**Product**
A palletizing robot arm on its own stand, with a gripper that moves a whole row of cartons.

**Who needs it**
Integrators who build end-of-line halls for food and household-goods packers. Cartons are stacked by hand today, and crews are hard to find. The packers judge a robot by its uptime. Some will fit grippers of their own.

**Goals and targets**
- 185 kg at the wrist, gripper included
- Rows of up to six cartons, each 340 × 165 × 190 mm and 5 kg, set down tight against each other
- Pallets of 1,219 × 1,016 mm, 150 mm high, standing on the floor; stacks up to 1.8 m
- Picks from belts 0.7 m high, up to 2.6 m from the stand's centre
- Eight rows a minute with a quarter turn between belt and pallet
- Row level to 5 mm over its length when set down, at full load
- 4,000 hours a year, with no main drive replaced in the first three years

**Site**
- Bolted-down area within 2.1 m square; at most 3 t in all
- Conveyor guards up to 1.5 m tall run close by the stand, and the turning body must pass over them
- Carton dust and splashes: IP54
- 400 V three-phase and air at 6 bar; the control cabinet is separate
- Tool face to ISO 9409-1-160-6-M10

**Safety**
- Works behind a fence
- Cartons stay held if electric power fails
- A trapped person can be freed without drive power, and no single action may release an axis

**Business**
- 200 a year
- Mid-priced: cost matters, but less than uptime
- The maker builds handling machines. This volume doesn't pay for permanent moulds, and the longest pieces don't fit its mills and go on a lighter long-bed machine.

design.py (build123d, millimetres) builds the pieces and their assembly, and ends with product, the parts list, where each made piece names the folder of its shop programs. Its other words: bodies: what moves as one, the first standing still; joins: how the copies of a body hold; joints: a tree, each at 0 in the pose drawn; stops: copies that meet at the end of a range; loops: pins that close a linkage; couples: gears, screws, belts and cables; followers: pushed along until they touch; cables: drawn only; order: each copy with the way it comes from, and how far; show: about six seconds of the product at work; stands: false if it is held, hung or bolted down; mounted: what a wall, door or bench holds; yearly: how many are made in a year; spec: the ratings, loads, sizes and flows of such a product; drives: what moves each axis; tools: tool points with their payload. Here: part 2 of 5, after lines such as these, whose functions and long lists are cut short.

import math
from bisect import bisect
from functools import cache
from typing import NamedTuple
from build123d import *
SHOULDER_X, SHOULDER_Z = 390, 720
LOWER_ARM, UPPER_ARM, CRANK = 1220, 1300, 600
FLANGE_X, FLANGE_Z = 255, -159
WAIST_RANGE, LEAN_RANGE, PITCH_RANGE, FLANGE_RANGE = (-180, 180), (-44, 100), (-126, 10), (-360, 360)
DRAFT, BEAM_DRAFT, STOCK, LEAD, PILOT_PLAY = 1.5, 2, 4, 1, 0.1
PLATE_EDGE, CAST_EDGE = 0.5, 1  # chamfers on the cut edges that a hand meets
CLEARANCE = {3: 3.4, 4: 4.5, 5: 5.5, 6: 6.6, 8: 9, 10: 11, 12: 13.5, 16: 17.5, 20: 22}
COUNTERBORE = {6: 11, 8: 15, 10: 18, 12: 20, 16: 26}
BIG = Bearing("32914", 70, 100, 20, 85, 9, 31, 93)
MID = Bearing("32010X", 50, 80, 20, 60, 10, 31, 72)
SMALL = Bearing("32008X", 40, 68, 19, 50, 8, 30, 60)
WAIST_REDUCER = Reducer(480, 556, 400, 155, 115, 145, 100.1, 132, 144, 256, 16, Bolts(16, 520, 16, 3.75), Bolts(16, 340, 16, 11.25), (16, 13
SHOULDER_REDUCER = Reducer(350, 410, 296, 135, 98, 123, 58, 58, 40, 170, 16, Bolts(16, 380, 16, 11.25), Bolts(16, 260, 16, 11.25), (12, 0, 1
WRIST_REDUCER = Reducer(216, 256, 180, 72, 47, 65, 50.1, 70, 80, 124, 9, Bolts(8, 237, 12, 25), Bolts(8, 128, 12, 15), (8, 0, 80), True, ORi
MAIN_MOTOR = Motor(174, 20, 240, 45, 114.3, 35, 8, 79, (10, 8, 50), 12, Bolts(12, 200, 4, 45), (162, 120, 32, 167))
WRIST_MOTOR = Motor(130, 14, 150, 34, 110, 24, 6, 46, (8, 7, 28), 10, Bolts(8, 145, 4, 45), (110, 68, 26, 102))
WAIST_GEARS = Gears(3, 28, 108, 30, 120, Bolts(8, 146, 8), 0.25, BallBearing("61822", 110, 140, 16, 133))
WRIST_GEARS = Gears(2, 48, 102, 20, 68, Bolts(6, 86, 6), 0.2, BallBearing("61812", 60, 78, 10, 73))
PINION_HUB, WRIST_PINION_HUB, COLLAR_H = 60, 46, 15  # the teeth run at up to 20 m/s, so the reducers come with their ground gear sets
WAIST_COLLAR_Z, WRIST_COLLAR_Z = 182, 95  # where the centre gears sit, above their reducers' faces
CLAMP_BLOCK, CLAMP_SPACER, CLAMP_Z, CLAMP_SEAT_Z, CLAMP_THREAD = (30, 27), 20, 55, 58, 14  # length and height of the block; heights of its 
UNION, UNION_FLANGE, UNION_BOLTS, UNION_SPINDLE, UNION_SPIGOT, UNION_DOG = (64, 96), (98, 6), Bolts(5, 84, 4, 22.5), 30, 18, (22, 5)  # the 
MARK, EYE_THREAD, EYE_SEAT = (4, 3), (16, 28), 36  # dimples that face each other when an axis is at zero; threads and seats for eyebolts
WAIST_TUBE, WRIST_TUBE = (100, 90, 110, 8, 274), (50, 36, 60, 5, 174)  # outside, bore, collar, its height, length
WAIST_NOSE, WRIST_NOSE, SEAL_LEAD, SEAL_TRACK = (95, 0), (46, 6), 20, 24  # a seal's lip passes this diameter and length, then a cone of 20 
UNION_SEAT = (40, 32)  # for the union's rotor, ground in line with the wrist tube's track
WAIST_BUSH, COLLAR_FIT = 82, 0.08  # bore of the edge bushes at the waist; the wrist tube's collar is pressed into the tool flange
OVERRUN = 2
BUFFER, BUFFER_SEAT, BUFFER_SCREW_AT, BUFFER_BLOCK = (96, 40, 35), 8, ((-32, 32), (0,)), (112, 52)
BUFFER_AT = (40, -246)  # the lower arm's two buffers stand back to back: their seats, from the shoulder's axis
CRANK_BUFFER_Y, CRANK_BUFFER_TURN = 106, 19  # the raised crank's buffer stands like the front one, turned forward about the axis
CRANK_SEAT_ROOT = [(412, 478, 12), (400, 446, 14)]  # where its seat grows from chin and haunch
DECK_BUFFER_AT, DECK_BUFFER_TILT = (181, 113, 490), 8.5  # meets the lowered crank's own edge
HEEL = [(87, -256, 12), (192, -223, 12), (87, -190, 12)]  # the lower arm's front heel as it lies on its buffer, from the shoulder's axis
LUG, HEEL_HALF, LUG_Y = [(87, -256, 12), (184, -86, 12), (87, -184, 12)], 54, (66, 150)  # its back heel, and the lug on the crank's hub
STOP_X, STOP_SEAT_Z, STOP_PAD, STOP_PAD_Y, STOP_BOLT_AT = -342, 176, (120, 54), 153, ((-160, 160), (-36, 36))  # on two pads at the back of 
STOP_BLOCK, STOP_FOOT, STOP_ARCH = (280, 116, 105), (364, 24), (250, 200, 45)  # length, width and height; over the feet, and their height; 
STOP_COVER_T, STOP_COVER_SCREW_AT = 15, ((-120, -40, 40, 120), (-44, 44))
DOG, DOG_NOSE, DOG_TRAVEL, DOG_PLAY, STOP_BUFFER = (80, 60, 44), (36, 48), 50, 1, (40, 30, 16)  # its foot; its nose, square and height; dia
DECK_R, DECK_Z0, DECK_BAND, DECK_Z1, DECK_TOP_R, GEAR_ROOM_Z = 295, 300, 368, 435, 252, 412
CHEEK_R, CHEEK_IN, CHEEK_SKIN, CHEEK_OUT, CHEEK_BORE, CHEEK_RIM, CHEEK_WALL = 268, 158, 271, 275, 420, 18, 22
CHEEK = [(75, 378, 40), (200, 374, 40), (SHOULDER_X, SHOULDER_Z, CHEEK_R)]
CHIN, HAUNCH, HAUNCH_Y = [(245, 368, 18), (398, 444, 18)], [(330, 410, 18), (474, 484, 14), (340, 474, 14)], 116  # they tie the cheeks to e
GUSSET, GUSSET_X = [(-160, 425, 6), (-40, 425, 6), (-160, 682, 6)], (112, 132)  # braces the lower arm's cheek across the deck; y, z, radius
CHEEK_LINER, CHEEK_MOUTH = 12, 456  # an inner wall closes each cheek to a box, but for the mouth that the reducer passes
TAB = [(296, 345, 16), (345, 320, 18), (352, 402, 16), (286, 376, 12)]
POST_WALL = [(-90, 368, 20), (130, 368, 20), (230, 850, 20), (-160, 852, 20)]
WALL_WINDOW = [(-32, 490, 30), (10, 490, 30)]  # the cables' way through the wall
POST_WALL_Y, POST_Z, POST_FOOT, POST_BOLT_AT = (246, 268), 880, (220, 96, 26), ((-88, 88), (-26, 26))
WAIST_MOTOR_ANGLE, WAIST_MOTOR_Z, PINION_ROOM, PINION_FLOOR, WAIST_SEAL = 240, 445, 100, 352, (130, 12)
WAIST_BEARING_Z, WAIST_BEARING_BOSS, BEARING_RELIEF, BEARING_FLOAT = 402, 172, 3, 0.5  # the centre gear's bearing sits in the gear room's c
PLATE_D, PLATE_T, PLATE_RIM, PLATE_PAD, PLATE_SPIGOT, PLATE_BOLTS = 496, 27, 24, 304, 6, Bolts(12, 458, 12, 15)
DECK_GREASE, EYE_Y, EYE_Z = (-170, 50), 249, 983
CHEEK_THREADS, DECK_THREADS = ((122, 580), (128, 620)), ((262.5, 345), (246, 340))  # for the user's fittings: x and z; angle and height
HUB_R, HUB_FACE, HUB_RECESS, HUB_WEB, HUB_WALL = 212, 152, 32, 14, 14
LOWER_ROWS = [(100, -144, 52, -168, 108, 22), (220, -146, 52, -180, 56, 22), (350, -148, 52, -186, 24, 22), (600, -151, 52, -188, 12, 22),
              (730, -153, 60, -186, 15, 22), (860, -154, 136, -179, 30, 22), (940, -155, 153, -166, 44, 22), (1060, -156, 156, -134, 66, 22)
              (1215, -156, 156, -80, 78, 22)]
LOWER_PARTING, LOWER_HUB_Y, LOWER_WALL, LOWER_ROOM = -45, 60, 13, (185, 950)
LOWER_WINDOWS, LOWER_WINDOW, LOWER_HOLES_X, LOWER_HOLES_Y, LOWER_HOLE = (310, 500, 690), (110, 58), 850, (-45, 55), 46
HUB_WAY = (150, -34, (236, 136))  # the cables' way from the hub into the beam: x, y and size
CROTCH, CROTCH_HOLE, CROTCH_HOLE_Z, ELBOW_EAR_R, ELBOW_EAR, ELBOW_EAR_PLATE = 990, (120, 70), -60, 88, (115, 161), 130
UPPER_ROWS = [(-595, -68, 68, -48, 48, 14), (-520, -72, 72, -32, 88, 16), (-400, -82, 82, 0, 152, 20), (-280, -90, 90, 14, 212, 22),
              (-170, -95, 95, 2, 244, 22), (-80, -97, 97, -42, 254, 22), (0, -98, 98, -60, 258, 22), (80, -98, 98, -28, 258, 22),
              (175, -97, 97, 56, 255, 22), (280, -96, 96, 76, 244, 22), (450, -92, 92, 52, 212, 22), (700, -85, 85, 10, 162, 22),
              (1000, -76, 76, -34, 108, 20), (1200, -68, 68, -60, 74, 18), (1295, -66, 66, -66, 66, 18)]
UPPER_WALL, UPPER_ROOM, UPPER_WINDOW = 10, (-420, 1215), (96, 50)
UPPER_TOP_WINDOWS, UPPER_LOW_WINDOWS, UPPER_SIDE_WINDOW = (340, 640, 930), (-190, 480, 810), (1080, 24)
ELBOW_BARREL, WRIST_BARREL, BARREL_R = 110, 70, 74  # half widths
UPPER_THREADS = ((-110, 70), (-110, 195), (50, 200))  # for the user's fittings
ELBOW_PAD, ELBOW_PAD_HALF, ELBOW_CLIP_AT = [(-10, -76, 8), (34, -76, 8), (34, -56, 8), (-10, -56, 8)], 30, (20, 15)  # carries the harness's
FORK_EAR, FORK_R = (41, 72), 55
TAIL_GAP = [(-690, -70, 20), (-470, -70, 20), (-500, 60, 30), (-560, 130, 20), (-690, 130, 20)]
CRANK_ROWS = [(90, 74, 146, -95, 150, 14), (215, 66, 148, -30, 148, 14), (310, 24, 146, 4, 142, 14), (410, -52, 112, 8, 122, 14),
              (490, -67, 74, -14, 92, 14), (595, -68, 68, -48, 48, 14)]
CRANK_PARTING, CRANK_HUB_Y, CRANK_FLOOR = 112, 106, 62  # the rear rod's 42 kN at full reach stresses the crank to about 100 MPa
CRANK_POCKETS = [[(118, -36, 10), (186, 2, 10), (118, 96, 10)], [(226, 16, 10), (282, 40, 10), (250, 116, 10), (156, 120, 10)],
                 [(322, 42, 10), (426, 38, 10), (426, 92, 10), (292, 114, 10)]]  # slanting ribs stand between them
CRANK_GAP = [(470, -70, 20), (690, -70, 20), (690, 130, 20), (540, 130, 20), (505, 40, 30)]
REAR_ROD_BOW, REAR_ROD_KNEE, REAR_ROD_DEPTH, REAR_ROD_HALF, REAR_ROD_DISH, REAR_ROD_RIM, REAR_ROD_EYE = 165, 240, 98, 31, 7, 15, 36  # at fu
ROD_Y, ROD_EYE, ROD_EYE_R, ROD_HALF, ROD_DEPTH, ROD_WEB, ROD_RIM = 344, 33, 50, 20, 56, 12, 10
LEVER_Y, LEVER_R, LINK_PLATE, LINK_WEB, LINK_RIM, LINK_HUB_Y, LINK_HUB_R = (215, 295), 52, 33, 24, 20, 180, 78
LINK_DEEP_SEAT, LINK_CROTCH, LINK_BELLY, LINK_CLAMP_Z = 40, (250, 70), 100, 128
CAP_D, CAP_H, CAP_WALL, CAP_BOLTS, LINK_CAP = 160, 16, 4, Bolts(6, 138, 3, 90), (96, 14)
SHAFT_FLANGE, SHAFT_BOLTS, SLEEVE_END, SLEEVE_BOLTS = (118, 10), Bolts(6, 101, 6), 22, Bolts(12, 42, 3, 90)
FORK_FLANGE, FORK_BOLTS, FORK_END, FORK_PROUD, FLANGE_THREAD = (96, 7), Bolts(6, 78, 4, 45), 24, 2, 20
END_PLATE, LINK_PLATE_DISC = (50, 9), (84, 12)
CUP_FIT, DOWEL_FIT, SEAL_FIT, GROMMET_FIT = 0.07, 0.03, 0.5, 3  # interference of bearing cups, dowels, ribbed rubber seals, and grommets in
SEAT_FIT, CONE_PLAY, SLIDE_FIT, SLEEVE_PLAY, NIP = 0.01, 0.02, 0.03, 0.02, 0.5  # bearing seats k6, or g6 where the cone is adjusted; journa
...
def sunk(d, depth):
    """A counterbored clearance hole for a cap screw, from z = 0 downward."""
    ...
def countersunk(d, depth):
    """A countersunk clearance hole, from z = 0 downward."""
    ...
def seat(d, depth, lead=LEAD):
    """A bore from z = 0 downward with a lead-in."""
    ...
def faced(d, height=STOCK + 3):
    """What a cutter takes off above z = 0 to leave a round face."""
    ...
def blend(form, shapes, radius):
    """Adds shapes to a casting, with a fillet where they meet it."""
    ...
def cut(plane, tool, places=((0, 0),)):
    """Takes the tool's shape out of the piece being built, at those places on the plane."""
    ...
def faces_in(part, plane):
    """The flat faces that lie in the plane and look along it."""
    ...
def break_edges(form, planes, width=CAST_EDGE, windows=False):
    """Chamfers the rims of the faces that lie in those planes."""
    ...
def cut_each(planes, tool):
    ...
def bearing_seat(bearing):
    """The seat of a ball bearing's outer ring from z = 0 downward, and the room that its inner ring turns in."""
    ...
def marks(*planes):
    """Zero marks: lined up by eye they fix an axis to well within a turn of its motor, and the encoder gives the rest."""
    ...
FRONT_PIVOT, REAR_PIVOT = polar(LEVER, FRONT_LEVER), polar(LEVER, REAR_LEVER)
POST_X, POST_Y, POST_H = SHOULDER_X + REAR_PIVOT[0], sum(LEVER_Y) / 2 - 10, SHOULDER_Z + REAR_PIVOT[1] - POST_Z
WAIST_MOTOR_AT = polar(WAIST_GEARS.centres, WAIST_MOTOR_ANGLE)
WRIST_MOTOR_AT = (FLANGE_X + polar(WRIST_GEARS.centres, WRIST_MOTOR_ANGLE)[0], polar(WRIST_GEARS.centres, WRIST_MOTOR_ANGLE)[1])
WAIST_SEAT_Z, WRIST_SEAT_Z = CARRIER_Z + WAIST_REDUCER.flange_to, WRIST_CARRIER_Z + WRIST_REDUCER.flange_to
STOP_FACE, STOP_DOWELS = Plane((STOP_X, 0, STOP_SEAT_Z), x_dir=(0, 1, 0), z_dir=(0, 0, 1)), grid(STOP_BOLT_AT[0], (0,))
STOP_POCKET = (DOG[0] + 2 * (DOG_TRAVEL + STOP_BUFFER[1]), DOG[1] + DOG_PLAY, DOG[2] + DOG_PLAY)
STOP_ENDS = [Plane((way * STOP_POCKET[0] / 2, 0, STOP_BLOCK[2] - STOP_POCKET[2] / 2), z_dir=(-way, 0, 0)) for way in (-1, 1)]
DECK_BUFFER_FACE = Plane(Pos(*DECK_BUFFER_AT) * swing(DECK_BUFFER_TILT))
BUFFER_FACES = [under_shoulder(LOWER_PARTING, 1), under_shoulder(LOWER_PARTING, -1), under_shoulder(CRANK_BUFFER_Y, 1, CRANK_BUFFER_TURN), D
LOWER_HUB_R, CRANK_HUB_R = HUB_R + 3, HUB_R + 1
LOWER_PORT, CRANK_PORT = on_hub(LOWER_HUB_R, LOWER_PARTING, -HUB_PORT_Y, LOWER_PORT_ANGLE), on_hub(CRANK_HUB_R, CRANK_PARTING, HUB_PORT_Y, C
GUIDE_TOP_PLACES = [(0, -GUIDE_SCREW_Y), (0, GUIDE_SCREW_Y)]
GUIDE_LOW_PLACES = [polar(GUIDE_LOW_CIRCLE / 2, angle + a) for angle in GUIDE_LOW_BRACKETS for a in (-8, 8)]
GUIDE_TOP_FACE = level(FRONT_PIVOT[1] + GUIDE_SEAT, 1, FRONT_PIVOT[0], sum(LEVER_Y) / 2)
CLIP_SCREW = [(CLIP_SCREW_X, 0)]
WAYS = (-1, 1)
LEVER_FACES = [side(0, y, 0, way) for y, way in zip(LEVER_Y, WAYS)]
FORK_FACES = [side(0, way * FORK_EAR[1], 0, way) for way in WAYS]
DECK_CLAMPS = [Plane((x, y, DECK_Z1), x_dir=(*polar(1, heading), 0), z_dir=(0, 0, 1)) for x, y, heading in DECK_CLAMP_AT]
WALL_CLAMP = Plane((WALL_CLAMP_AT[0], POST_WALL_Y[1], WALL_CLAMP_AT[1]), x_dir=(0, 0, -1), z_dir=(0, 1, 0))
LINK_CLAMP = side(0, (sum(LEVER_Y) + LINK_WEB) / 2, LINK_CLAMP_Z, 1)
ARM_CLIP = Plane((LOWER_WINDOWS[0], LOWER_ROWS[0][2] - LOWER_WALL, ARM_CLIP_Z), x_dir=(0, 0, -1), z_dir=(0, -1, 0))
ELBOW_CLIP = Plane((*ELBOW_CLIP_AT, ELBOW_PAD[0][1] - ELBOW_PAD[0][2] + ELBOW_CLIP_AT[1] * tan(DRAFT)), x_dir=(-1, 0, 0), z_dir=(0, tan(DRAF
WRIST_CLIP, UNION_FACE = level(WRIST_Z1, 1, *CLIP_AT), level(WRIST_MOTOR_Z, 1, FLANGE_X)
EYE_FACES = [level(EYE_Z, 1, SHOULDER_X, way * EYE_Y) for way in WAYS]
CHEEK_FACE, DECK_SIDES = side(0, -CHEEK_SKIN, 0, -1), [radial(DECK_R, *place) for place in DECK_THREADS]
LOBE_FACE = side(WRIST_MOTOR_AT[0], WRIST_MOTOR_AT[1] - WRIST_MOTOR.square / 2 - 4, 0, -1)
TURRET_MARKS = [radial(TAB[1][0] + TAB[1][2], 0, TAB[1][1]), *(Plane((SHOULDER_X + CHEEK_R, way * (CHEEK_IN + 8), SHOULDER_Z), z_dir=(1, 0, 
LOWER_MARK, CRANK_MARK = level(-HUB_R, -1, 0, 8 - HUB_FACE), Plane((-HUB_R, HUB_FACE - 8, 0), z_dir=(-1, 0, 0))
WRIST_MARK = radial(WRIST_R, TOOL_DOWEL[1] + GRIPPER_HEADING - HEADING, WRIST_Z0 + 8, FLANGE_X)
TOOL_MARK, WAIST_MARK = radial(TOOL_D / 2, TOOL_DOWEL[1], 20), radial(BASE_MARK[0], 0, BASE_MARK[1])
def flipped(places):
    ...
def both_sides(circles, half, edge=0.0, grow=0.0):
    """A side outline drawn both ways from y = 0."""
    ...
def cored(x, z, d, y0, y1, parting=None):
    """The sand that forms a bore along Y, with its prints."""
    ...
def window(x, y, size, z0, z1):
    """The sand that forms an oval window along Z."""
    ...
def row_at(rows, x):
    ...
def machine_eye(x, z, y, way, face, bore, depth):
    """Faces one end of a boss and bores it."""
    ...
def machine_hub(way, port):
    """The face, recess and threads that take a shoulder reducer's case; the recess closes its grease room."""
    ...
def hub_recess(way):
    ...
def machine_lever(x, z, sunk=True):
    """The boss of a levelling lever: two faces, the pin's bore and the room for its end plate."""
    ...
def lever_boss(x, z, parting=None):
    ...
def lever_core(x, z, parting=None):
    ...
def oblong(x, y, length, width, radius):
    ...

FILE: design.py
# ---------------------------------------------------------------- Waist stop
@cache
def stop_block_casting():
    (length, width, height), (feet, foot_h), (low, high, arch) = STOP_BLOCK, STOP_FOOT, STOP_ARCH
    half = [(high / 2, arch, 16), (low / 2, -3), (feet / 2, -3), (feet / 2, foot_h + 3, 4), (length / 2, foot_h + 3, 3), (length / 2, height + 3)]
    outline = rounded(half + [(-x, *rest) for x, *rest in half[::-1]])
    with BuildPart() as form:
        for way in WAYS:
            add(drafted(outline, Plane.XZ, way * width / 2, draft=1))
    return form.part


def make_stop_block():
    """A bridge over the base's cable way; the dog slides in its pocket, between two buffers."""
    (length, width, height), foot_h = STOP_BLOCK, STOP_FOOT[1]
    with BuildPart() as block:
        add(stop_block_casting())
        cut(level(0, -1), faced(500))
        cut(level(height), faced(500))
        with BuildSketch(level(height)):
            RectangleRounded(*STOP_POCKET[:2], 10)
        extrude(amount=-STOP_POCKET[2], mode=CUT)
        cut(level(foot_h), faced(32) + drilled(CLEARANCE[16], foot_h, True), grid(*STOP_BOLT_AT))
        cut(level(0, -1), reamed(16, 16), STOP_DOWELS)
        cut(level(height), tapped(8, 20), grid(*STOP_COVER_SCREW_AT))
        cut_each(STOP_ENDS, drilled(10, (length - STOP_POCKET[0]) / 2, True))
    return block.part


def make_stop_dog():
    with BuildPart() as dog:
        Box(*DOG, align=BOTTOM)
        with BuildSketch(level(DOG[2])):
            RectangleRounded(DOG_NOSE[0], DOG_NOSE[0], 3)
        extrude(amount=DOG_NOSE[1])
    return dog.part


# ---------------------------------------------------------------- Turret
@cache
def gear_room():
    """The cored room under the deck, in which the waist's gears run."""
    pilot_r, flange_r, bearing = WAIST_REDUCER.body / 2, WAIST_REDUCER.flange / 2, WAIST_GEARS.bearing
    with BuildPart() as form:
        add(turned([(0, DECK_Z0 - 50), (flange_r - 3, DECK_Z0 - 50), (flange_r - 3, WAIST_SEAT_Z - STOCK), (pilot_r - STOCK, WAIST_SEAT_Z - STOCK),
                    (pilot_r - STOCK, WAIST_SEAT_Z + 16), (pilot_r + 4, WAIST_SEAT_Z + 30), (pilot_r - 4, GEAR_ROOM_Z, 16), (WAIST_BEARING_BOSS / 2 + 4, GEAR_ROOM_Z, 4),
                    (WAIST_BEARING_BOSS / 2, WAIST_BEARING_Z, 3), (bearing.outer / 2 - 5, WAIST_BEARING_Z), (bearing.outer / 2 - 6, WAIST_BEARING_Z + bearing.width - 1),
                    (WAIST_TUBE[0] / 2 + 6, WAIST_BEARING_Z + bearing.width - 1), (WAIST_TUBE[0] / 2 + 6, DECK_Z1 + 50), (0, DECK_Z1 + 50)]))
        add(turned([(0, PINION_FLOOR), (PINION_ROOM / 2 + 2, PINION_FLOOR, 4), (PINION_ROOM / 2 + 2, WAIST_MOTOR_Z + 40), (0, WAIST_MOTOR_Z + 40)]).moved(Pos(*WAIST_MOTOR_AT)))
    return form.part


def cheek_hollow(way):
    with BuildPart() as form:
        add(slab(CHEEK, way * (CHEEK_IN + CHEEK_LINER), way * (CHEEK_SKIN - CHEEK_WALL), 10, -CHEEK_RIM))
        add(cored(SHOULDER_X, SHOULDER_Z, CHEEK_MOUTH, *sorted((way * (CHEEK_IN - 1), way * (CHEEK_IN + 2 * CHEEK_LINER))), way * (CHEEK_IN - 1)))
    return form.part


def cheek(way):
    with BuildPart() as form:
        add(slab(CHEEK, way * CHEEK_IN, way * CHEEK_SKIN, 14))
        add(cheek_hollow(way), mode=CUT)
        add(barrel(SHOULDER_X, SHOULDER_Z, PLATE_D / 2 + 2, *sorted((way * (CHEEK_OUT - 36), way * (CHEEK_OUT + STOCK))), way * (CHEEK_OUT - 36), edge=3))
    return form.part


@cache
def turret_casting():
    (length, height), buffer_top = BUFFER_BLOCK, SHOULDER_Z + BUFFER_AT[1] + BUFFER[1] / 2 + 2
    seat_end = spun([(BUFFER_AT[0] - 8, BUFFER_AT[1] + z, 8) for z in (-20, 14)], CRANK_BUFFER_TURN)
    crank_seat = [*CRANK_SEAT_ROOT, *((SHOULDER_X + x, SHOULDER_Z + z, r) for x, z, r in seat_end)]
    with BuildPart() as form:
        add(turned([(0, DECK_Z0), (DECK_R, DECK_Z0, 3), (DECK_R, DECK_BAND, 20), (DECK_TOP_R, DECK_Z1, 25), (0, DECK_Z1)]))
        blend(form, drafted(Face(Wire.make_circle(WAIST_SEAL[0] / 2 + 16)), level(DECK_Z1 - 5), WAIST_MOTOR_Z + STOCK - DECK_Z1 + 5), 5)
        blend(form, drafted(oblong(*WAIST_MOTOR_AT, MAIN_MOTOR.square + 10, MAIN_MOTOR.square + 10, 36), level(WAIST_MOTOR_Z + STOCK), -50, 12), 6)
        blend(form, [cheek(way) for way in WAYS], 5)
        blend(form, drafted(belt(GUSSET), Plane.YZ.offset(GUSSET_X[1]), GUSSET_X[0] - GUSSET_X[1], 4), 3)
        add(slab(POST_WALL, *POST_WALL_Y, 8))
        blend(form, drafted(oblong(POST_X, POST_Y, POST_FOOT[0] + 6, POST_FOOT[1] + 4, 14), level(POST_Z + STOCK), -42, 6), 6)
        add(both_sides(CHIN, CHEEK_IN + 8))
        add([slab(HAUNCH, way * (CHEEK_IN + 6), way * HAUNCH_Y, 8) for way in WAYS])
        add(both_sides(TAB, 20, 6))
        add(drafted(oblong(SHOULDER_X, LOWER_PARTING, 2 * BUFFER_AT[0], length, 8), level(buffer_top - height - 4), height + 4, 6, 0))
        add(drafted(belt(crank_seat), Plane.XZ.offset(-CHEEK_IN - 6), CHEEK_IN + 6 - CRANK_BUFFER_Y + BUFFER[0] / 2 + 4, 4, 0))
        add(drafted(oblong(*DECK_BUFFER_AT[:2], length, height + 2, 8), level(DECK_BAND + 30), DECK_BUFFER_AT[2] - DECK_BAND - 10).split(DECK_BUFFER_FACE, Keep.BOTTOM))
        add([gear_room(), slab(WALL_WINDOW, 290, 200)], mode=CUT)
        add([cored(SHOULDER_X, SHOULDER_Z, CHEEK_BORE - 2 * STOCK, *sorted((way * 170, way * 290)), way * 290) for way in WAYS], mode=CUT)
    return form.part


def make_turret():
    with BuildPart() as turret:
        add(turret_casting())
        cut(level(DECK_Z0, -1), seat(WAIST_REDUCER.flange + 4, WAIST_SEAT_Z - DECK_Z0))
        cut(level(WAIST_SEAT_Z, -1), seat(WAIST_REDUCER.body + PILOT_PLAY, 14))
        cut(level(WAIST_SEAT_Z, -1), tapped(16, 28), flipped(WAIST_REDUCER.case_bolts.places))
        cut(level(WAIST_BEARING_Z, -1), bearing_seat(WAIST_GEARS.bearing))
        cut(level(WAIST_MOTOR_Z), faced(WAIST_SEAL[0] + 40))
        cut(level(WAIST_MOTOR_Z), seat(*WAIST_SEAL))
        motor_face = level(WAIST_MOTOR_Z, 1, *WAIST_MOTOR_AT)
        cut(motor_face, faced(240))
        cut(motor_face, seat(MAIN_MOTOR.pilot + PILOT_PLAY, 8))
        cut(motor_face, tapped(12, 22), MAIN_MOTOR.bolts.places)
        cut(level(DECK_Z1), drilled(10, 30, True), [DECK_GREASE])
        cut_each([*DECK_CLAMPS, WALL_CLAMP], tapped(8, CLAMP_THREAD))
        post_face = level(POST_Z, 1, POST_X, POST_Y)
        cut(post_face, faced(POST_FOOT[0] + 40))
        cut(post_face, tapped(12, 22), grid(*POST_BOLT_AT))
        cut(post_face, reamed(10 - DOWEL_FIT, 14), grid(POST_BOLT_AT[0], (0,)))
        for way in WAYS:
            machine_eye(SHOULDER_X, SHOULDER_Z, way * CHEEK_OUT, way, PLATE_D + 14, CHEEK_BORE, 40)
            cut(side(SHOULDER_X, way * CHEEK_OUT, SHOULDER_Z, way), tapped(12, 22), PLATE_BOLTS.places)
        break_edges(turret, [motor_face, post_face, *(side(0, way * CHEEK_OUT, 0, way) for way in WAYS)])
        for face in BUFFER_FACES:
            cut(face, tapped(10, 20), grid(*BUFFER_SCREW_AT))
        cut_each(EYE_FACES, faced(EYE_SEAT))
        cut_each(EYE_FACES, tapped(*EYE_THREAD))
        cut(CHEEK_FACE, tapped(8, 12), CHEEK_THREADS)
        cut_each(DECK_SIDES, tapped(10, 14))
        marks(*TURRET_MARKS)
    return turret.part


@cache
def motor_plate_casting():
    hole_r, spigot_z = MAIN_MOTOR.pilot / 2 - STOCK, -PLATE_SPIGOT - 3
    return turned([(hole_r, spigot_z), (CHEEK_BORE / 2 + STOCK, spigot_z), (CHEEK_BORE / 2 + STOCK + 1, -3), (PLATE_D / 2, -3),
                   (PLATE_D / 2 - (PLATE_RIM + 3) * tan(2), PLATE_RIM, 3), (PLATE_PAD / 2 + 4, PLATE_RIM, 4), (PLATE_PAD / 2, PLATE_T + 3), (hole_r + 1, PLATE_T + 3)])


def make_motor_plate():
    with BuildPart() as plate:
        add(motor_plate_casting())
        outer, inner, spigot_r = level(PLATE_T), level(-PLATE_SPIGOT, -1), (CHEEK_BORE - PILOT_PLAY) / 2
        cut(outer, faced(PLATE_D + 10))
        cut(inner, faced(PLATE_D))
        add(turned([(spigot_r, 0), (spigot_r, LEAD - PLATE_SPIGOT), (spigot_r - LEAD, -PLATE_SPIGOT), (PLATE_D, -PLATE_SPIGOT), (PLATE_D, 0)]), mode=CUT)
        cut(inner, seat(SHOULDER_REDUCER.carrier + PILOT_PLAY, PLATE_SPIGOT))
        cut(outer, seat(MAIN_MOTOR.pilot + PILOT_PLAY, PLATE_T))
        cut(outer, tapped(12, 18), MAIN_MOTOR.bolts.places)
        cut(outer, drilled(CLEARANCE[16], PLATE_T, True), SHOULDER_REDUCER.carrier_bolts.places)
        cut(outer, sunk(12, PLATE_T), PLATE_BOLTS.places)
        cut(outer, drilled(10, PLATE_T, True), SHOULDER_REDUCER.ports)
        cut(level(0, -1), reamed(SHOULDER_REDUCER.dowel[0] - DOWEL_FIT, 14), [SHOULDER_REDUCER.dowel[1:]])
    return plate.part


POST_LUG = [(-50, 24, 10), (50, 24, 10), (0, POST_H, LEVER_R - 8)]


@cache
def post_casting():
    parting, length, width, height = sum(LEVER_Y) / 2, *POST_FOOT
    foot = [(x, z, 6) for x, z in ((6 - length / 2, 0), (length / 2 - 6, 0), (length / 2 - 6, height - 2), (6 - length / 2, height - 2))]
    with BuildPart() as form:
        for y, edge_y in ((POST_Y - width / 2, parting - 20), (POST_Y + width / 2, parting + 20)):
            add(slab(foot, parting, y, 4))
            add(slab(POST_LUG, parting, edge_y, 6))
        add(lever_boss(0, POST_H))
        add(lever_core(0, POST_H), mode=CUT)
    return form.part


def make_rod_post():
    with BuildPart() as post:
        add(post_casting())
        cut(level(0, -1, 0, POST_Y), faced(POST_FOOT[0] + 60))
        top = level(POST_FOOT[2], 1, 0, POST_Y)
        cut(top, faced(24), grid(*POST_BOLT_AT))
        cut(top, drilled(CLEARANCE[12], POST_FOOT[2], True), grid(*POST_BOLT_AT))
        cut(level(0, -1, 0, POST_Y), reamed(10, 14), grid(POST_BOLT_AT[0], (0,)))
        machine_lever(0, POST_H)
    return post.part


# ---------------------------------------------------------------- Lower arm
@cache
def lower_arm_form():
    back = [(-x, z, r) for x, z, r in LUG[::-1]]
    heels = [spun(HEEL, LEAN_RANGE[1] + OVERRUN - 90), spun(back, LEAN_RANGE[0] - OVERRUN - 90)]
    with BuildPart() as form:
        add(beam(LOWER_ROWS, LOWER_PARTING))
        blend(form, barrel(0, 0, LOWER_HUB_R, -HUB_FACE - STOCK, LOWER_HUB_Y, LOWER_PARTING), 12)
        add(barrel(LOWER_ARM, 0, ELBOW_EAR_R + 4, -ELBOW_EAR[1] - STOCK, ELBOW_EAR[1] + STOCK, LOWER_PARTING, edge=4))
        add([slab(heel, LOWER_PARTING, LOWER_PARTING + way * HEEL_HALF, 6) for heel in heels for way in WAYS])
        add(hub_recess(-1), mode=CUT)
    return form.part


@cache
def lower_arm_room():
    """The room in hub and beam, with the windows that carry its core."""
    floor, flange = -HUB_FACE + HUB_RECESS + HUB_WEB, -HUB_FACE + 44
    with BuildPart() as form:
        add(beam(LOWER_ROWS, LOWER_PARTING, LOWER_WALL, LOWER_ROOM))
        add(turned([(0, floor), (HUB_R - HUB_WALL, max(floor, flange), 16), (HUB_R - HUB_WALL, LOWER_HUB_Y - HUB_WALL, 16), (HUB_R - 62, LOWER_HUB_Y - HUB_WALL),
                    (HUB_R - 64, LOWER_HUB_Y + 50), (0, LOWER_HUB_Y + 50)]).moved(side(0, 0, 0, 1).location))
        add(window(*HUB_WAY, -130, 20))
        add([window(x, LOWER_PARTING, LOWER_WINDOW, -250, 100) for x in LOWER_WINDOWS])
    return form.part


@cache
def elbow_gap():
    """The gap of the elbow's fork, with the cable way through its crotch."""
    gap = [(CROTCH + 30, -230, 30), (LOWER_ARM + 130, -230, 30), (LOWER_ARM + 130, 130, 30), (CROTCH + 30, 130, 30)]
    with BuildPart() as form:
        add(both_sides(gap, ELBOW_EAR_PLATE, 26))
        add([barrel(LOWER_ARM, 0, ELBOW_EAR_R - 6, *sorted((way * ELBOW_EAR[0], way * 150)), way * 150) for way in WAYS], mode=CUT)
        add(cored(LOWER_ARM, 0, BIG.journal - 2 * STOCK, -ELBOW_EAR[1] - 40, ELBOW_EAR[1] + 40, LOWER_PARTING))
        with BuildSketch(Plane.YZ.offset(CROTCH + 10)):
            with Locations((0, CROTCH_HOLE_Z)):
                SlotOverall(*CROTCH_HOLE)
        extrude(amount=-110)
        add([window(LOWER_HOLES_X, y, (LOWER_HOLE,) * 2, -210, 60) for y in LOWER_HOLES_Y])
    return form.part


def make_lower_arm():
    with BuildPart() as arm:
        add(lower_arm_form())
        add(elbow_gap(), mode=CUT)
        add(lower_arm_room(), mode=CUT)
        machine_hub(-1, LOWER_PORT)
        for way in WAYS:
            machine_eye(LOWER_ARM, 0, way * ELBOW_EAR[1], way, 2 * ELBOW_EAR_R + 10, BIG.journal, 50)
        cut(side(LOWER_ARM, -ELBOW_EAR[1], 0, -1), tapped(6, 12), CAP_BOLTS.places)
        cut(side(LOWER_ARM, ELBOW_EAR[1], 0, 1), tapped(6, FLANGE_THREAD), SHAFT_BOLTS.places)
        cut(ARM_CLIP.offset(1), drilled(CLEARANCE[6], LOWER_WALL + 2, True), CLIP_SCREW)
        marks(LOWER_MARK)
        break_edges(arm, [side(0, way * ELBOW_EAR[1], 0, way) for way in WAYS])
        chamfer(faces_in(arm.part, side(0, -HUB_FACE, 0, -1))[0].outer_wire().edges().filter_by(GeomType.CIRCLE), CAST_EDGE)  # the rest of the rim runs out in the beam's blend
    return arm.part


# ---------------------------------------------------------------- Crank and rear rod
def fork_gap(outline, x):
    with BuildPart() as form:
        add(both_sides(outline, FORK_EAR[0], 8))
        add(cored(x, 0, MID.journal - 2 * STOCK, -FORK_EAR[1] - 35, FORK_EAR[1] + 35))
    return form.part


def fork_boss(x):
    return barrel(x, 0, FORK_R + 1, -FORK_EAR[1] - STOCK, FORK_EAR[1] + STOCK, edge=4)


def machine_fork(x):
    for way in WAYS:
        machine_eye(x, 0, way * FORK_EAR[1], way, 2 * FORK_R + 10, MID.journal, 36)
    cut(side(x, FORK_EAR[1], 0, 1), tapped(6, FLANGE_THREAD), FORK_BOLTS.places)


@cache
def crank_pockets():
    rows = [(x, -200, y1 - CRANK_FLOOR, z0 - 30, z1 + 30, 10) for x, _, y1, z0, z1, _ in CRANK_ROWS]
    with BuildPart() as form:
        add([slab(pocket, -90, CRANK_PARTING, grow=4) for pocket in CRANK_POCKETS])
        add(beam(rows, -150), mode=Mode.INTERSECT)
    return form.part


@cache
def crank_form():
    with BuildPart() as form:
        add(beam(CRANK_ROWS, CRANK_PARTING))
        add([crank_pockets(), slab([(x, z, 10) for x, z in ((0, -150), (84, -150), (84, 200), (0, 200))], 60, HUB_FACE)], mode=CUT)
        add(barrel(0, 0, CRANK_HUB_R, CRANK_HUB_Y, HUB_FACE + STOCK, CRANK_PARTING, edge=3))
        add([slab(spun(LUG, CRANK_BUFFER_TURN + OVERRUN - 180 - PITCH_RANGE[0]), CRANK_PARTING, y, 6) for y in LUG_Y])
        add(fork_boss(CRANK))
        add(hub_recess(1), mode=CUT)
    return form.part


def make_crank():
    with BuildPart() as crank:
        add(crank_form())
        add(fork_gap(CRANK_GAP, CRANK), mode=CUT)
        machine_hub(1, CRANK_PORT)
        machine_fork(CRANK)
        marks(CRANK_MARK)
        break_edges(crank, [side(0, HUB_FACE, 0, 1), *FORK_FACES])
    return crank.part


def bowed(end, half):
    """The rear rod's outline between ends that lie so far in from its eyes, with half its depth as given."""
    rise, outer, inner = REAR_ROD_BOW * end / REAR_ROD_KNEE, 330, 330 - 2 * half
    knee = REAR_ROD_KNEE + 70
    low = REAR_ROD_BOW + half - outer
    return [(end, rise, half - 12), (knee, low, -inner), (LOWER_ARM - knee, low, -inner), (LOWER_ARM - end, rise, half - 12), (LOWER_ARM - knee, low, outer), (knee, low, outer)]

@cache
def rear_rod_casting():
    with BuildPart() as form:
        add(both_sides(bowed(0, REAR_ROD_DEPTH / 2), REAR_ROD_HALF, 9))
        add([slab(bowed(0, REAR_ROD_DEPTH / 2), way * (REAR_ROD_HALF + 1), way * (REAR_ROD_HALF - REAR_ROD_DISH), 5, -REAR_ROD_RIM) for way in WAYS], mode=CUT)
        for x in (0, LOWER_ARM):
            add(barrel(x, 0, FORK_R, -REAR_ROD_EYE - STOCK, REAR_ROD_EYE + STOCK, edge=4))
            add(rod_core(x, MID, REAR_ROD_EYE), mode=CUT)
    return form.part


def rod_core(x, bearing, half):
    return cored(x, 0, bearing.shoulder - 2 * STOCK, -half - 30, half + 30)


def machine_rod_eye(x, bearing, half, radius):
    for way in WAYS:
        machine_eye(x, 0, way * half, way, 2 * radius + 8, bearing.housing, bearing.seat)
    cut(side(x, half, 0, 1), drilled(bearing.shoulder, 2 * half, True))


def make_rear_rod():
    with BuildPart() as rod:
        add(rear_rod_casting())
        for x in (0, LOWER_ARM):
            machine_rod_eye(x, MID, REAR_ROD_EYE, FORK_R)
        break_edges(rod, [side(0, way * REAR_ROD_EYE, 0, way) for way in WAYS])
    return rod.part


# ---------------------------------------------------------------- Upper arm
@cache
def upper_arm_form():
    with BuildPart() as form:
        add(beam(UPPER_ROWS))
        blend(form, barrel(0, 0, BARREL_R + 4, -ELBOW_BARREL - STOCK, ELBOW_BARREL + STOCK, edge=4), 8)
        add(fork_boss(-CRANK))
        add(both_sides(ELBOW_PAD, ELBOW_PAD_HALF, 3))
        add(barrel(UPPER_ARM, 0, BARREL_R, -WRIST_BARREL - STOCK, WRIST_BARREL + STOCK, edge=4))
    return form.part


@cache
def upper_arm_room():
    with BuildPart() as form:
        add(beam(UPPER_ROWS, 0, UPPER_WALL, UPPER_ROOM))
        add(barrel(0, 0, BARREL_R - 10, -ELBOW_BARREL, ELBOW_BARREL), mode=CUT)
        for x in UPPER_TOP_WINDOWS:
            add(window(x, 0, UPPER_WINDOW, row_at(UPPER_ROWS, x)[4] - 45, row_at(UPPER_ROWS, x)[4] + 70))
        for x in UPPER_LOW_WINDOWS:
            add(window(x, 0, UPPER_WINDOW, row_at(UPPER_ROWS, x)[3] - 70, row_at(UPPER_ROWS, x)[3] + 45))
        with BuildSketch(side(UPPER_SIDE_WINDOW[0], 40, UPPER_SIDE_WINDOW[1], 1)):
            SlotOverall(*UPPER_WINDOW)
        extrude(amount=90, taper=DRAFT)
    return form.part


def barrel_cores():
    return [cored(x, 0, BIG.shoulder - 2 * STOCK, -half - 40, half + 40) for x, half in ((0, ELBOW_BARREL), (UPPER_ARM, WRIST_BARREL))]


def upper_threads():
    return [side(x, row_at(UPPER_ROWS, x)[1] - 1, z, -1) for x, z in UPPER_THREADS]


def make_upper_arm():
    with BuildPart() as arm:
        add(upper_arm_form())
        add([upper_arm_room(), fork_gap(TAIL_GAP, -CRANK), *barrel_cores()], mode=CUT)
        machine_fork(-CRANK)
        for x, half in ((0, ELBOW_BARREL), (UPPER_ARM, WRIST_BARREL)):
            for way in WAYS:
                machine_eye(x, 0, way * half, way, 2 * BARREL_R + 14, BIG.housing, BIG.seat)
            cut(side(x, half, 0, 1), drilled(BIG.shoulder, 2 * half, True))
        cut(ELBOW_CLIP, tapped(6, 12), CLIP_SCREW)
        cut_each(upper_threads(), drilled(8, UPPER_WALL + 4, True))
        break_edges(arm, FORK_FACES)
    return arm.part


# ---------------------------------------------------------------- Levelling rods and elbow link
@cache
def level_rod_casting(length):
    with BuildPart() as form:
        add(both_sides([(0, 0, ROD_DEPTH / 2), (length, 0, ROD_DEPTH / 2)], ROD_HALF, 4))
        groove = [(100, 0, ROD_DEPTH / 2 - ROD_RIM), (length - 100, 0, ROD_DEPTH / 2 - ROD_RIM)]
        add([slab(groove, way * (ROD_HALF + 1), way * ROD_WEB / 2, 6) for way in WAYS], mode=CUT)
        for x in (0, length):
            blend(form, barrel(x, 0, ROD_EYE_R, -ROD_EYE - STOCK, ROD_EYE + STOCK, edge=4), 8)
            add(rod_core(x, SMALL, ROD_EYE), mode=CUT)
    return form.part


def level_rod(length):
    with BuildPart() as rod:
        add(level_rod_casting(length))
        for x in (0, length):
            machine_rod_eye(x, SMALL, ROD_EYE, ROD_EYE_R)
        break_edges(rod, [side(0, way * ROD_EYE, 0, way) for way in WAYS])
    return rod.part


def make_lower_rod():
    return level_rod(LOWER_ARM)


def make_upper_rod():
    return level_rod(UPPER_ARM)


LINK_PARTING = sum(LEVER_Y) / 2
LINK_OUTLINE = [(0, 10, LINK_BELLY), (*FRONT_PIVOT, LEVER_R - 6), (0, LINK_CROTCH[0], -LINK_CROTCH[1]), (*REAR_PIVOT, LEVER_R - 6)]


def link_hub_core():
    return cored(0, 0, BIG.shoulder - 2 * STOCK, LINK_HUB_Y - 35, LEVER_Y[1] + 35, LINK_PARTING)


@cache
def elbow_link_casting():
    with BuildPart() as form:
        for way in WAYS:
            add(slab(LINK_OUTLINE, LINK_PARTING, LINK_PARTING + way * LINK_PLATE, 5))
            add(slab(LINK_OUTLINE, LINK_PARTING + way * (LINK_PLATE + 1), LINK_PARTING + way * LINK_WEB / 2, 7, -LINK_RIM), mode=CUT)
        blend(form, barrel(0, 0, LINK_HUB_R, LINK_HUB_Y - STOCK, LEVER_Y[1] + STOCK, LINK_PARTING, edge=4), 4)
        add([lever_boss(*p) for p in (FRONT_PIVOT, REAR_PIVOT)])
        add([link_hub_core(), lever_core(*FRONT_PIVOT), lever_core(*REAR_PIVOT)], mode=CUT)
    return form.part


def make_elbow_link():
    with BuildPart() as link:
        add(elbow_link_casting())
        machine_eye(0, 0, LINK_HUB_Y, -1, 2 * LINK_HUB_R + 6, BIG.housing, BIG.seat)
        machine_eye(0, 0, LEVER_Y[1], 1, 2 * LINK_HUB_R + 6, BIG.housing, LINK_DEEP_SEAT)
        cut(side(0, LEVER_Y[1], 0, 1), drilled(BIG.shoulder, LEVER_Y[1] - LINK_HUB_Y, True))
        machine_lever(*FRONT_PIVOT)
        machine_lever(*REAR_PIVOT)
        cut(LINK_CLAMP, drilled(8, LINK_WEB, True))
        break_edges(link, [*LEVER_FACES, side(0, LINK_HUB_Y, 0, -1)])
    return link.part


# ---------------------------------------------------------------- Wrist body
def strut(stations):
    with BuildPart() as form:
        for x, y, z, length, width in stations:
            with BuildSketch(level(z, 1, x, y)):
                RectangleRounded(length, width, 9)
        loft(ruled=True)
    return form.part


def wrist_web_plane():
    _, y, z, _, _ = FRONT_STRUT[2]
    return Plane((0, y, z), x_dir=(1, 0, 0), z_dir=(0, -1, tan(WRIST_WEB_SLANT)))


def wrist_web():
    """The rounded shield that stands forward from the lever and stiffens it."""
    with BuildPart() as form:
        with BuildSketch(wrist_web_plane()):
            add(belt(WRIST_WEB))
        extrude(amount=WRIST_WEB_T / 2, both=True)
        fillet(form.edges().filter_by(lambda edge: edge.length > WRIST_WEB_T + 1), 3)
    return form.part


@cache
def wrist_room():
    """The cored room of the wrist's gears."""
    pilot_r, flange_r = WRIST_REDUCER.body / 2, WRIST_REDUCER.flange / 2
    with BuildPart() as form:
        add(turned([(0, WRIST_Z0 - 40), (flange_r - 4, WRIST_Z0 - 40), (flange_r - 3, WRIST_SEAT_Z - STOCK), (pilot_r - STOCK, WRIST_SEAT_Z - STOCK),
                    (pilot_r - STOCK, WRIST_SEAT_Z + 12), (pilot_r + 1, WRIST_SEAT_Z + 26), (pilot_r + 1, WRIST_ROOM_Z, 5), (WRIST_TUBE[0] / 2 + 4, WRIST_ROOM_Z),
                    (WRIST_TUBE[0] / 2 + 3, WRIST_Z1 + 40), (0, WRIST_Z1 + 40)]).moved(Pos(FLANGE_X, 0)))
        add(turned([(0, WRIST_PINION_FLOOR), (WRIST_PINION_ROOM / 2, WRIST_PINION_FLOOR, 2), (WRIST_PINION_ROOM / 2, 0), (WRIST_PINION_ROOM / 2 - 2, WRIST_MOTOR_Z + 35),
                    (0, WRIST_MOTOR_Z + 35)]).moved(Pos(*WRIST_MOTOR_AT)))
    return form.part


@cache
def wrist_casting():
    lobe = oblong(*WRIST_MOTOR_AT, WRIST_MOTOR.square + 8, WRIST_MOTOR.square + 8, 26)
    low = WRIST_Z0 - STOCK
    with BuildPart() as form:
        add(turned([(0, low), (WRIST_R, low), (WRIST_R - low * tan(DRAFT), 0), (WRIST_R + 2, WRIST_Z1, 10), (0, WRIST_Z1)]).moved(Pos(FLANGE_X, 0)))
        blend(form, drafted(lobe, level(0), WRIST_MOTOR_Z + STOCK) + drafted(lobe, level(0), WRIST_LOBE_Z, 16), 6)
        blend(form, drafted(Face(Wire.make_circle(UNION_FLANGE[0] / 2 + 2)), level(WRIST_Z1 - 4, 1, FLANGE_X), WRIST_MOTOR_Z + STOCK - WRIST_Z1 + 4), 5)
        for way in WAYS:
            add(barrel(0, 0, WRIST_EAR_R, *sorted((way * WRIST_EAR[0], way * (WRIST_EAR[1] + STOCK))), way * WRIST_EAR[0], edge=4))
            add(beam([(x, z0, z1, *sorted((-way * y0, -way * y1)), r) for x, z0, z1, y0, y1, r in WRIST_NECK]).rotate(Axis.X, 90))
        add([strut(FRONT_STRUT), strut(REAR_STRUT), wrist_web()])
        add(lever_boss(*FRONT_PIVOT))
        add([wrist_room(), cored(0, 0, BIG.journal - 2 * STOCK, -WRIST_EAR[1] - 35, WRIST_EAR[1] + 35), lever_core(*FRONT_PIVOT)], mode=CUT)
        cut(GUIDE_TOP_FACE.offset(2), faced(120))
    return form.part


def make_wrist_body():
    with BuildPart() as body:
        add(wrist_casting())
        under = level(WRIST_Z0, -1, FLANGE_X)
        cut(under, faced(2 * WRIST_R + 10))
        cut(under, seat(WRIST_REDUCER.flange + 2, WRIST_SEAT_Z - WRIST_Z0))
        cut(under, tapped(6, 15), flipped(GUIDE_LOW_PLACES))
        cut(level(WRIST_SEAT_Z, -1, FLANGE_X), seat(WRIST_REDUCER.body + PILOT_PLAY, WRIST_PILOT))
        cut(level(WRIST_SEAT_Z, -1, FLANGE_X), tapped(8, 18), flipped(WRIST_REDUCER.case_bolts.places))
        cut(level(WRIST_ROOM_Z, -1, FLANGE_X), bearing_seat(WRIST_GEARS.bearing))
        cut(UNION_FACE, faced(UNION_FLANGE[0] + 10))
        cut(UNION_FACE, seat(SMALL.outer, SMALL.seal))
        cut(UNION_FACE, tapped(UNION_BOLTS.d, 12), UNION_BOLTS.places)
        motor_face = level(WRIST_MOTOR_Z, 1, *WRIST_MOTOR_AT)
        cut(motor_face, faced(184))
        cut(motor_face, seat(WRIST_MOTOR.pilot + PILOT_PLAY, 7))
        cut(motor_face, tapped(8, 18), WRIST_MOTOR.bolts.places)
        cut(level(WRIST_Z1), drilled(10, 30, True), [WRIST_GREASE])
        cut(WRIST_CLIP, tapped(6, 12), CLIP_SCREW)
        for way in WAYS:
            machine_eye(0, 0, way * WRIST_EAR[1], way, 2 * WRIST_EAR_R + 6, BIG.journal, 50)
            cut(side(0, way * WRIST_EAR[1], 0, way), tapped(6, 12), CAP_BOLTS.places)
        cut(side(0, WRIST_EAR[1], 0, 1), tapped(6, FLANGE_THREAD), SHAFT_BOLTS.places)
        cut(LOBE_FACE, tapped(6, 10), LOBE_THREADS)
        cut(wrist_web_plane().offset(WRIST_WEB_T), drilled(WRIST_WEB_HOLE[2], 2 * WRIST_WEB_T, True), [WRIST_WEB_HOLE[:2]])
        marks(WRIST_MARK)
        machine_lever(*FRONT_PIVOT)
        cut(GUIDE_TOP_FACE, faced(120))
        cut(GUIDE_TOP_FACE, tapped(6, 11), GUIDE_TOP_PLACES)
        break_edges(body, [under, motor_face, LEVER_FACES[1], *(side(0, way * WRIST_EAR[1], 0, way) for way in WAYS)])
    return body.part


# ---------------------------------------------------------------- Turned pieces; outlines are (r, z), and cam.py turns from the same lists
def stepped(steps, z=0.0, lead=LEAD):
    """The outline of a shaft from steps (diameter, length), with a lead-in on every outer corner."""
    points = []
    for k, (d, length) in enumerate(steps):
        first, last = k == 0 or steps[k - 1][0] < d - lead, k == len(steps) - 1 or steps[k + 1][0] < d - lead
        points += [(d / 2 - lead, z), (d / 2, z + lead)] if first else [(d / 2, z)]
        z += length
        points += [(d / 2, z - lead), (d / 2 - lead, z)] if last else [(d / 2, z)]
    return points


def bored(steps, z=0.0, lead=LEAD):
    """The outline of a bore from steps (diameter, length), with a lead-in at each open end; diameter 0 is solid."""
    points = []
    for d, length in steps:
        points += [(d / 2, z), (d / 2, z + length)]
        z += length
    if points[0][0]:
        points[:1] = [(points[0][0] + lead, points[0][1]), (points[0][0], points[0][1] + lead)]
    if points[-1][0]:
        points[-1:] = [(points[-1][0], z - lead), (points[-1][0] + lead, z)]
    return points


class Round(NamedTuple):
    outside: list
    inside: list = None

    @property
    def length(self):
        return self.outside[-1][1]

    @property
    def solid(self):
        return turned(self.outside + (self.inside or [(0, 0), (0, self.length)])[::-1])


def cone_back(bearing, half):
    """How far from the middle of an eye the back of its bearing's cone lies."""
    return half - bearing.seat + bearing.width


def cone_seats(bearing, length):
    """The steps of a shaft from a shoulder: the cone that lies there is tight, and the other slides."""
    return [(bearing.bore + SEAT_FIT, bearing.width), (bearing.bore - CONE_PLAY, length - bearing.width)]


ROD_CONE, FORK_CONE, ELBOW_CONE, WRIST_CONE = cone_back(SMALL, ROD_EYE), cone_back(MID, REAR_ROD_EYE), cone_back(BIG, ELBOW_BARREL), cone_back(BIG, WRIST_BARREL)
LINK_CONES = (LINK_HUB_Y + BIG.seat - BIG.width, LEVER_Y[1] - LINK_DEEP_SEAT + BIG.width)
PIN_IN_LEVER = LEVER_Y[1] - LEVER_Y[0] - END_PLATE[1] - NIP
SLEEVE_L, FORK_SLEEVE_L = SHAFT_FLANGE[1] + ELBOW_EAR[1] - ELBOW_CONE, FORK_PROUD + FORK_EAR[1] - FORK_CONE
SLEEVE_BORE, FORK_BORE = SLEEVE_L - SLEEVE_END, FORK_SLEEVE_L - FORK_END
BIG_JOURNAL, MID_JOURNAL = BIG.journal - SLIDE_FIT, MID.journal - SLIDE_FIT

ROD_PIN = Round(stepped([(SMALL.bore - SLIDE_FIT, PIN_IN_LEVER), (SMALL.journal, ROD_Y - ROD_CONE - LEVER_Y[1]), (SMALL.bore + SEAT_FIT, 2 * ROD_CONE - NIP)]))
FORK_PIN = Round(stepped([FORK_FLANGE, (MID_JOURNAL, FORK_EAR[1] - FORK_CONE), *cone_seats(MID, 2 * FORK_CONE + FORK_BORE - NIP)]))
FORK_SLEEVE = Round(stepped([(MID_JOURNAL, FORK_SLEEVE_L)]), bored([(COUNTERBORE[16], 16), (CLEARANCE[16], FORK_END - 16), (MID.bore + SLEEVE_PLAY, FORK_BORE)]))
PIVOT_SLEEVE = Round(stepped([(BIG_JOURNAL, SLEEVE_L)]), bored([(0, SLEEVE_END), (BIG.bore + SLEEVE_PLAY, SLEEVE_BORE)]))
WRIST_SHAFT = Round(stepped([SHAFT_FLANGE, (BIG_JOURNAL, WRIST_EAR[1] - WRIST_CONE), *cone_seats(BIG, 2 * WRIST_CONE + SLEEVE_BORE - NIP)]))
ELBOW_SHAFT = Round(stepped([*cone_seats(BIG, LINK_CONES[1] - LINK_CONES[0] - NIP)[::-1], (BIG.journal, LINK_CONES[0] - ELBOW_EAR[1] - SHAFT_FLANGE[1]), SHAFT_FLANGE,
                             (BIG_JOURNAL, ELBOW_EAR[1] - ELBOW_CONE), *cone_seats(BIG, 2 * ELBOW_CONE + SLEEVE_BORE - NIP)]))
ELBOW_FLANGE_FACE = level(LINK_CONES[1] - NIP - ELBOW_EAR[1] - SHAFT_FLANGE[1], -1)
PIN_PLATE, SHAFT_PLATE = Round(stepped([END_PLATE])), Round(stepped([LINK_PLATE_DISC]))
LINK_DISC = Round(stepped([LINK_CAP, (END_PLATE[0], END_PLATE[1] - NIP)]))  # bears on its flange alone; the spigot stops short of the recess's floor
PIVOT_CAP = Round([(CAP_D / 2 - 4, 0), (CAP_D / 2, 4), *stepped([(CAP_D, CAP_H)], lead=0.5)[2:]], bored([(0, CAP_WALL), (SHAFT_FLANGE[0] + 4, CAP_H - CAP_WALL)]))
TOOL_T = WRIST_CARRIER_Z - FLANGE_Z
TOOL_FLANGE = Round(stepped([(TOOL_D, TOOL_T + TOOL_RIM)]), bored([TOOL_PILOT, (TOOL_BORE, TOOL_T - TOOL_PILOT[1] - WRIST_TUBE[3]), (WRIST_TUBE[2] - COLLAR_FIT, WRIST_TUBE[3]),
                                                                  (WRIST_REDUCER.carrier + PILOT_PLAY, TOOL_RIM)]))
GRIP_POST_L = -GRIP_DECK_Z - GRIP_TOP[2]
GRIPPER_POST = Round(stepped([(GRIP_POST, GRIP_POST_L)]))
SPIGOT_SHANK, SPIGOT_HEAD = GRIP_TOP[2] - 1, TOOL_PILOT[1] - 1
SPIGOT = Round(stepped([(SPIGOT_BORE + SPIGOT_FIT, SPIGOT_SHANK), (TOOL_PILOT[0] - SLIDE_FIT, SPIGOT_HEAD)]), bored([(SPIGOT_HOLE, SPIGOT_SHANK + SPIGOT_HEAD)]))


def cable_tube(sizes, nose, end_seat=None):
    (outside, bore, collar, collar_h, length), (nose_d, nose_l) = sizes, nose
    cone = round((outside - nose_d) / 2 / tan(SEAL_LEAD), 1)
    tip = [(nose_d / 2, length - nose_l), (nose_d / 2, length - 0.5), (nose_d / 2 - 0.5, length)] if nose_l else [(nose_d / 2, length)]
    bores = [(bore, length - end_seat[1]), end_seat] if end_seat else [(bore, length)]
    return Round([*stepped([(collar, collar_h), (outside, 1)], lead=0.5)[:-2], (outside / 2, length - nose_l - cone), *tip], bored(bores, lead=0.5))


WAIST_TUBE_FORM, WRIST_TUBE_FORM = cable_tube(WAIST_TUBE, WAIST_NOSE), cable_tube(WRIST_TUBE, WRIST_NOSE, UNION_SEAT)


def end_of(round_piece):
    return level(round_piece.length)


def make_rod_pin():
    with BuildPart() as pin:
        add(ROD_PIN.solid)
        for face in (level(0, -1), end_of(ROD_PIN)):
            cut(face, tapped(12, 25))
    return pin.part


def make_end_plate():
    with BuildPart() as plate:
        add(PIN_PLATE.solid)
        cut(end_of(PIN_PLATE), countersunk(12, PIN_PLATE.length))
    return plate.part


def make_link_cap():
    with BuildPart() as cap:
        add(LINK_DISC.solid)
        cut(level(0, -1), countersunk(12, LINK_DISC.length))
    return cap.part


def make_shaft_plate():
    with BuildPart() as plate:
        add(SHAFT_PLATE.solid)
        cut(end_of(SHAFT_PLATE), countersunk(12, SHAFT_PLATE.length), SLEEVE_BOLTS.places)
    return plate.part


def make_fork_pin():
    with BuildPart() as pin:
        add(FORK_PIN.solid)
        cut(end_of(FORK_PIN), tapped(16, 36))
        cut(level(0, -1), countersunk(6, FORK_FLANGE[1]), FORK_BOLTS.places)
    return pin.part


def make_fork_sleeve():
    with BuildPart() as bush:
        add(FORK_SLEEVE.solid)
    return bush.part


def make_pivot_sleeve():
    with BuildPart() as bush:
        add(PIVOT_SLEEVE.solid)
        cut(level(0, -1), sunk(12, SLEEVE_END), SLEEVE_BOLTS.places)
    return bush.part


def make_wrist_shaft():
    with BuildPart() as shaft:
        add(WRIST_SHAFT.solid)
        cut(end_of(WRIST_SHAFT), tapped(12, 26), SLEEVE_BOLTS.places)
        cut(level(0, -1), countersunk(6, SHAFT_FLANGE[1]), SHAFT_BOLTS.places)
    return shaft.part


def make_elbow_shaft():
    with BuildPart() as shaft:
        add(ELBOW_SHAFT.solid)
        for face in (level(0, -1), end_of(ELBOW_SHAFT)):
            cut(face, tapped(12, 26), SLEEVE_BOLTS.places)
        cut(ELBOW_FLANGE_FACE, countersunk(6, SHAFT_FLANGE[1]), SHAFT_BOLTS.places)
    return shaft.part


def make_pivot_cap():
    with BuildPart() as cap:
        add(PIVOT_CAP.solid)
        cut(level(0, -1), countersunk(6, CAP_H), CAP_BOLTS.places)
    return cap.part


def make_waist_tube():
    with BuildPart() as tube:
        add(WAIST_TUBE_FORM.solid)
    return tube.part


def make_wrist_tube():
    """Keeps the grease from the tool's lines; the slot in its nose, which the seal's lip passes without touching, drives the rotary union."""
    with BuildPart() as tube:
        add(WRIST_TUBE_FORM.solid)
        with Locations((0, 0, WRIST_TUBE[4])):
            Box(WRIST_TUBE[2], *UNION_DOG, align=TOP, mode=CUT)
    return tube.part


def make_tool_flange():
    with BuildPart() as flange:
        add(TOOL_FLANGE.solid)
        face = level(0, -1)
        cut(face, sunk(8, TOOL_T), WRIST_REDUCER.carrier_bolts.places)
        cut(face, drilled(10, TOOL_T, True), TOOL_BOLTS.places)
        cut(face, seat(TOOL_DOWEL[0], TOOL_T, LEAD / 2), flipped([TOOL_DOWEL_AT]))
        cut(face, seat(WRIST_REDUCER.dowel[0] - DOWEL_FIT, TOOL_T, LEAD / 2), flipped([WRIST_REDUCER.dowel[1:]]))
        cut(face, drilled(*NIPPLE_ROOM, True), flipped(WRIST_REDUCER.ports))
        cut(face, drilled(10, TOOL_T, True), flipped(WRIST_REDUCER.ports))
        marks(TOOL_MARK)
    return flange.part


# ---------------------------------------------------------------- Bought: the ground gear sets of the two hollow reducers
def teeth(module, count, backlash, phase=0.0):
    """A wheel's outline with 20 degree involute teeth."""
    pitch_r, pressure = module * count / 2, math.radians(20)
    base_r, root_r, tip_r = pitch_r * math.cos(pressure), pitch_r - 1.25 * module, pitch_r + module

    def half_tooth(r):
        roll = math.acos(min(base_r / r, 1))
        return math.degrees((math.pi * module - backlash) / 2 / (2 * pitch_r) + math.tan(pressure) - pressure - math.tan(roll) + roll)

    start_r = max(base_r, root_r)
    radii, edges = (start_r, (start_r + tip_r) / 2, tip_r), []
    for k in range(count):
        middle, following = phase + 360 * k / count, phase + 360 * (k + 1) / count
        rising, falling = ([polar(r, middle + way * half_tooth(r)) for r in radii[::-way]] for way in WAYS)
        foot, heel, next_foot = (polar(root_r, a) for a in (middle - half_tooth(start_r), middle + half_tooth(start_r), following - half_tooth(start_r)))
        edges += [Edge.make_three_point_arc(*rising), Edge.make_line(rising[-1], falling[0]), Edge.make_three_point_arc(*falling), Edge.make_line(heel, next_foot)]
        if start_r > root_r:
            edges += [Edge.make_line(foot, rising[0]), Edge.make_line(falling[-1], heel)]
    return Face(Wire(edges))


def wheel_blank(gears):
    return Round([(gears.module * (gears.wheel + 2) / 2, z) for z in (0, gears.width)], bored([(gears.bore, gears.width)]))


def centre_gear(gears):
    with BuildPart() as gear:
        with BuildSketch():
            add(teeth(gears.module, gears.wheel, gears.backlash))
        extrude(amount=gears.width)
        add(turned([(0, 0), *wheel_blank(gears).inside, (0, gears.width)]), mode=CUT)
        cut(level(gears.width), sunk(gears.bolts.d, gears.width), gears.bolts.places)
    return gear.part


def make_waist_gear():
    return centre_gear(WAIST_GEARS)


def make_wrist_gear():
    return centre_gear(WRIST_GEARS)


def pinion_blank(gears, motor, hub, length, recess=None):
    """Teeth from z = 0, then the hub, which stops on the motor shaft's shoulder."""
    tip, face = gears.module * (gears.pinion + 2) / 2, gears.width + 2
    bore = [recess, (motor.shaft, length - recess[1])] if recess else [(motor.shaft, length)]
    return Round([(tip, 0), (tip, face), (hub / 2, face), (hub / 2, length - LEAD), (hub / 2 - LEAD, length)], bored(bore, lead=0.5))


WRIST_GEAR_Z = WRIST_CARRIER_Z + WRIST_COLLAR_Z
WAIST_PINION = pinion_blank(WAIST_GEARS, MAIN_MOTOR, PINION_HUB, MAIN_MOTOR.reach - MAIN_MOTOR.shoulder + NIP)
WAIST_PINION_Z = WAIST_MOTOR_Z - MAIN_MOTOR.shoulder - WAIST_PINION.length
WRIST_PINION_L = WRIST_MOTOR_Z - WRIST_MOTOR.shoulder - WRIST_GEAR_Z + 1
WRIST_RECESS = (34, WRIST_PINION_L - (WRIST_MOTOR.reach - WRIST_MOTOR.shoulder + NIP))
WRIST_PINION = pinion_blank(WRIST_GEARS, WRIST_MOTOR, WRIST_PINION_HUB, WRIST_PINION_L, WRIST_RECESS)


def keyway_top(motor):
    return motor.shaft / 2 + 3.3  # DIN 6885


def pinion(gears, motor, blank):
    with BuildPart() as gear:
        with BuildSketch():
            add(teeth(gears.module, gears.pinion, gears.backlash))
        extrude(amount=gears.width + 2)
        add(turned([(0, gears.width + 2), *blank.outside[2:], (0, blank.length)]))
        add(turned([(0, 0), *blank.inside, (0, blank.length)]), mode=CUT)
        with Locations((0, 0, blank.inside[-3][1] if len(blank.inside) > 4 else 0)):
            Box(keyway_top(motor), motor.key[0], blank.length, align=(Align.MIN, Align.CENTER, Align.MIN), mode=CUT)
    return gear.part
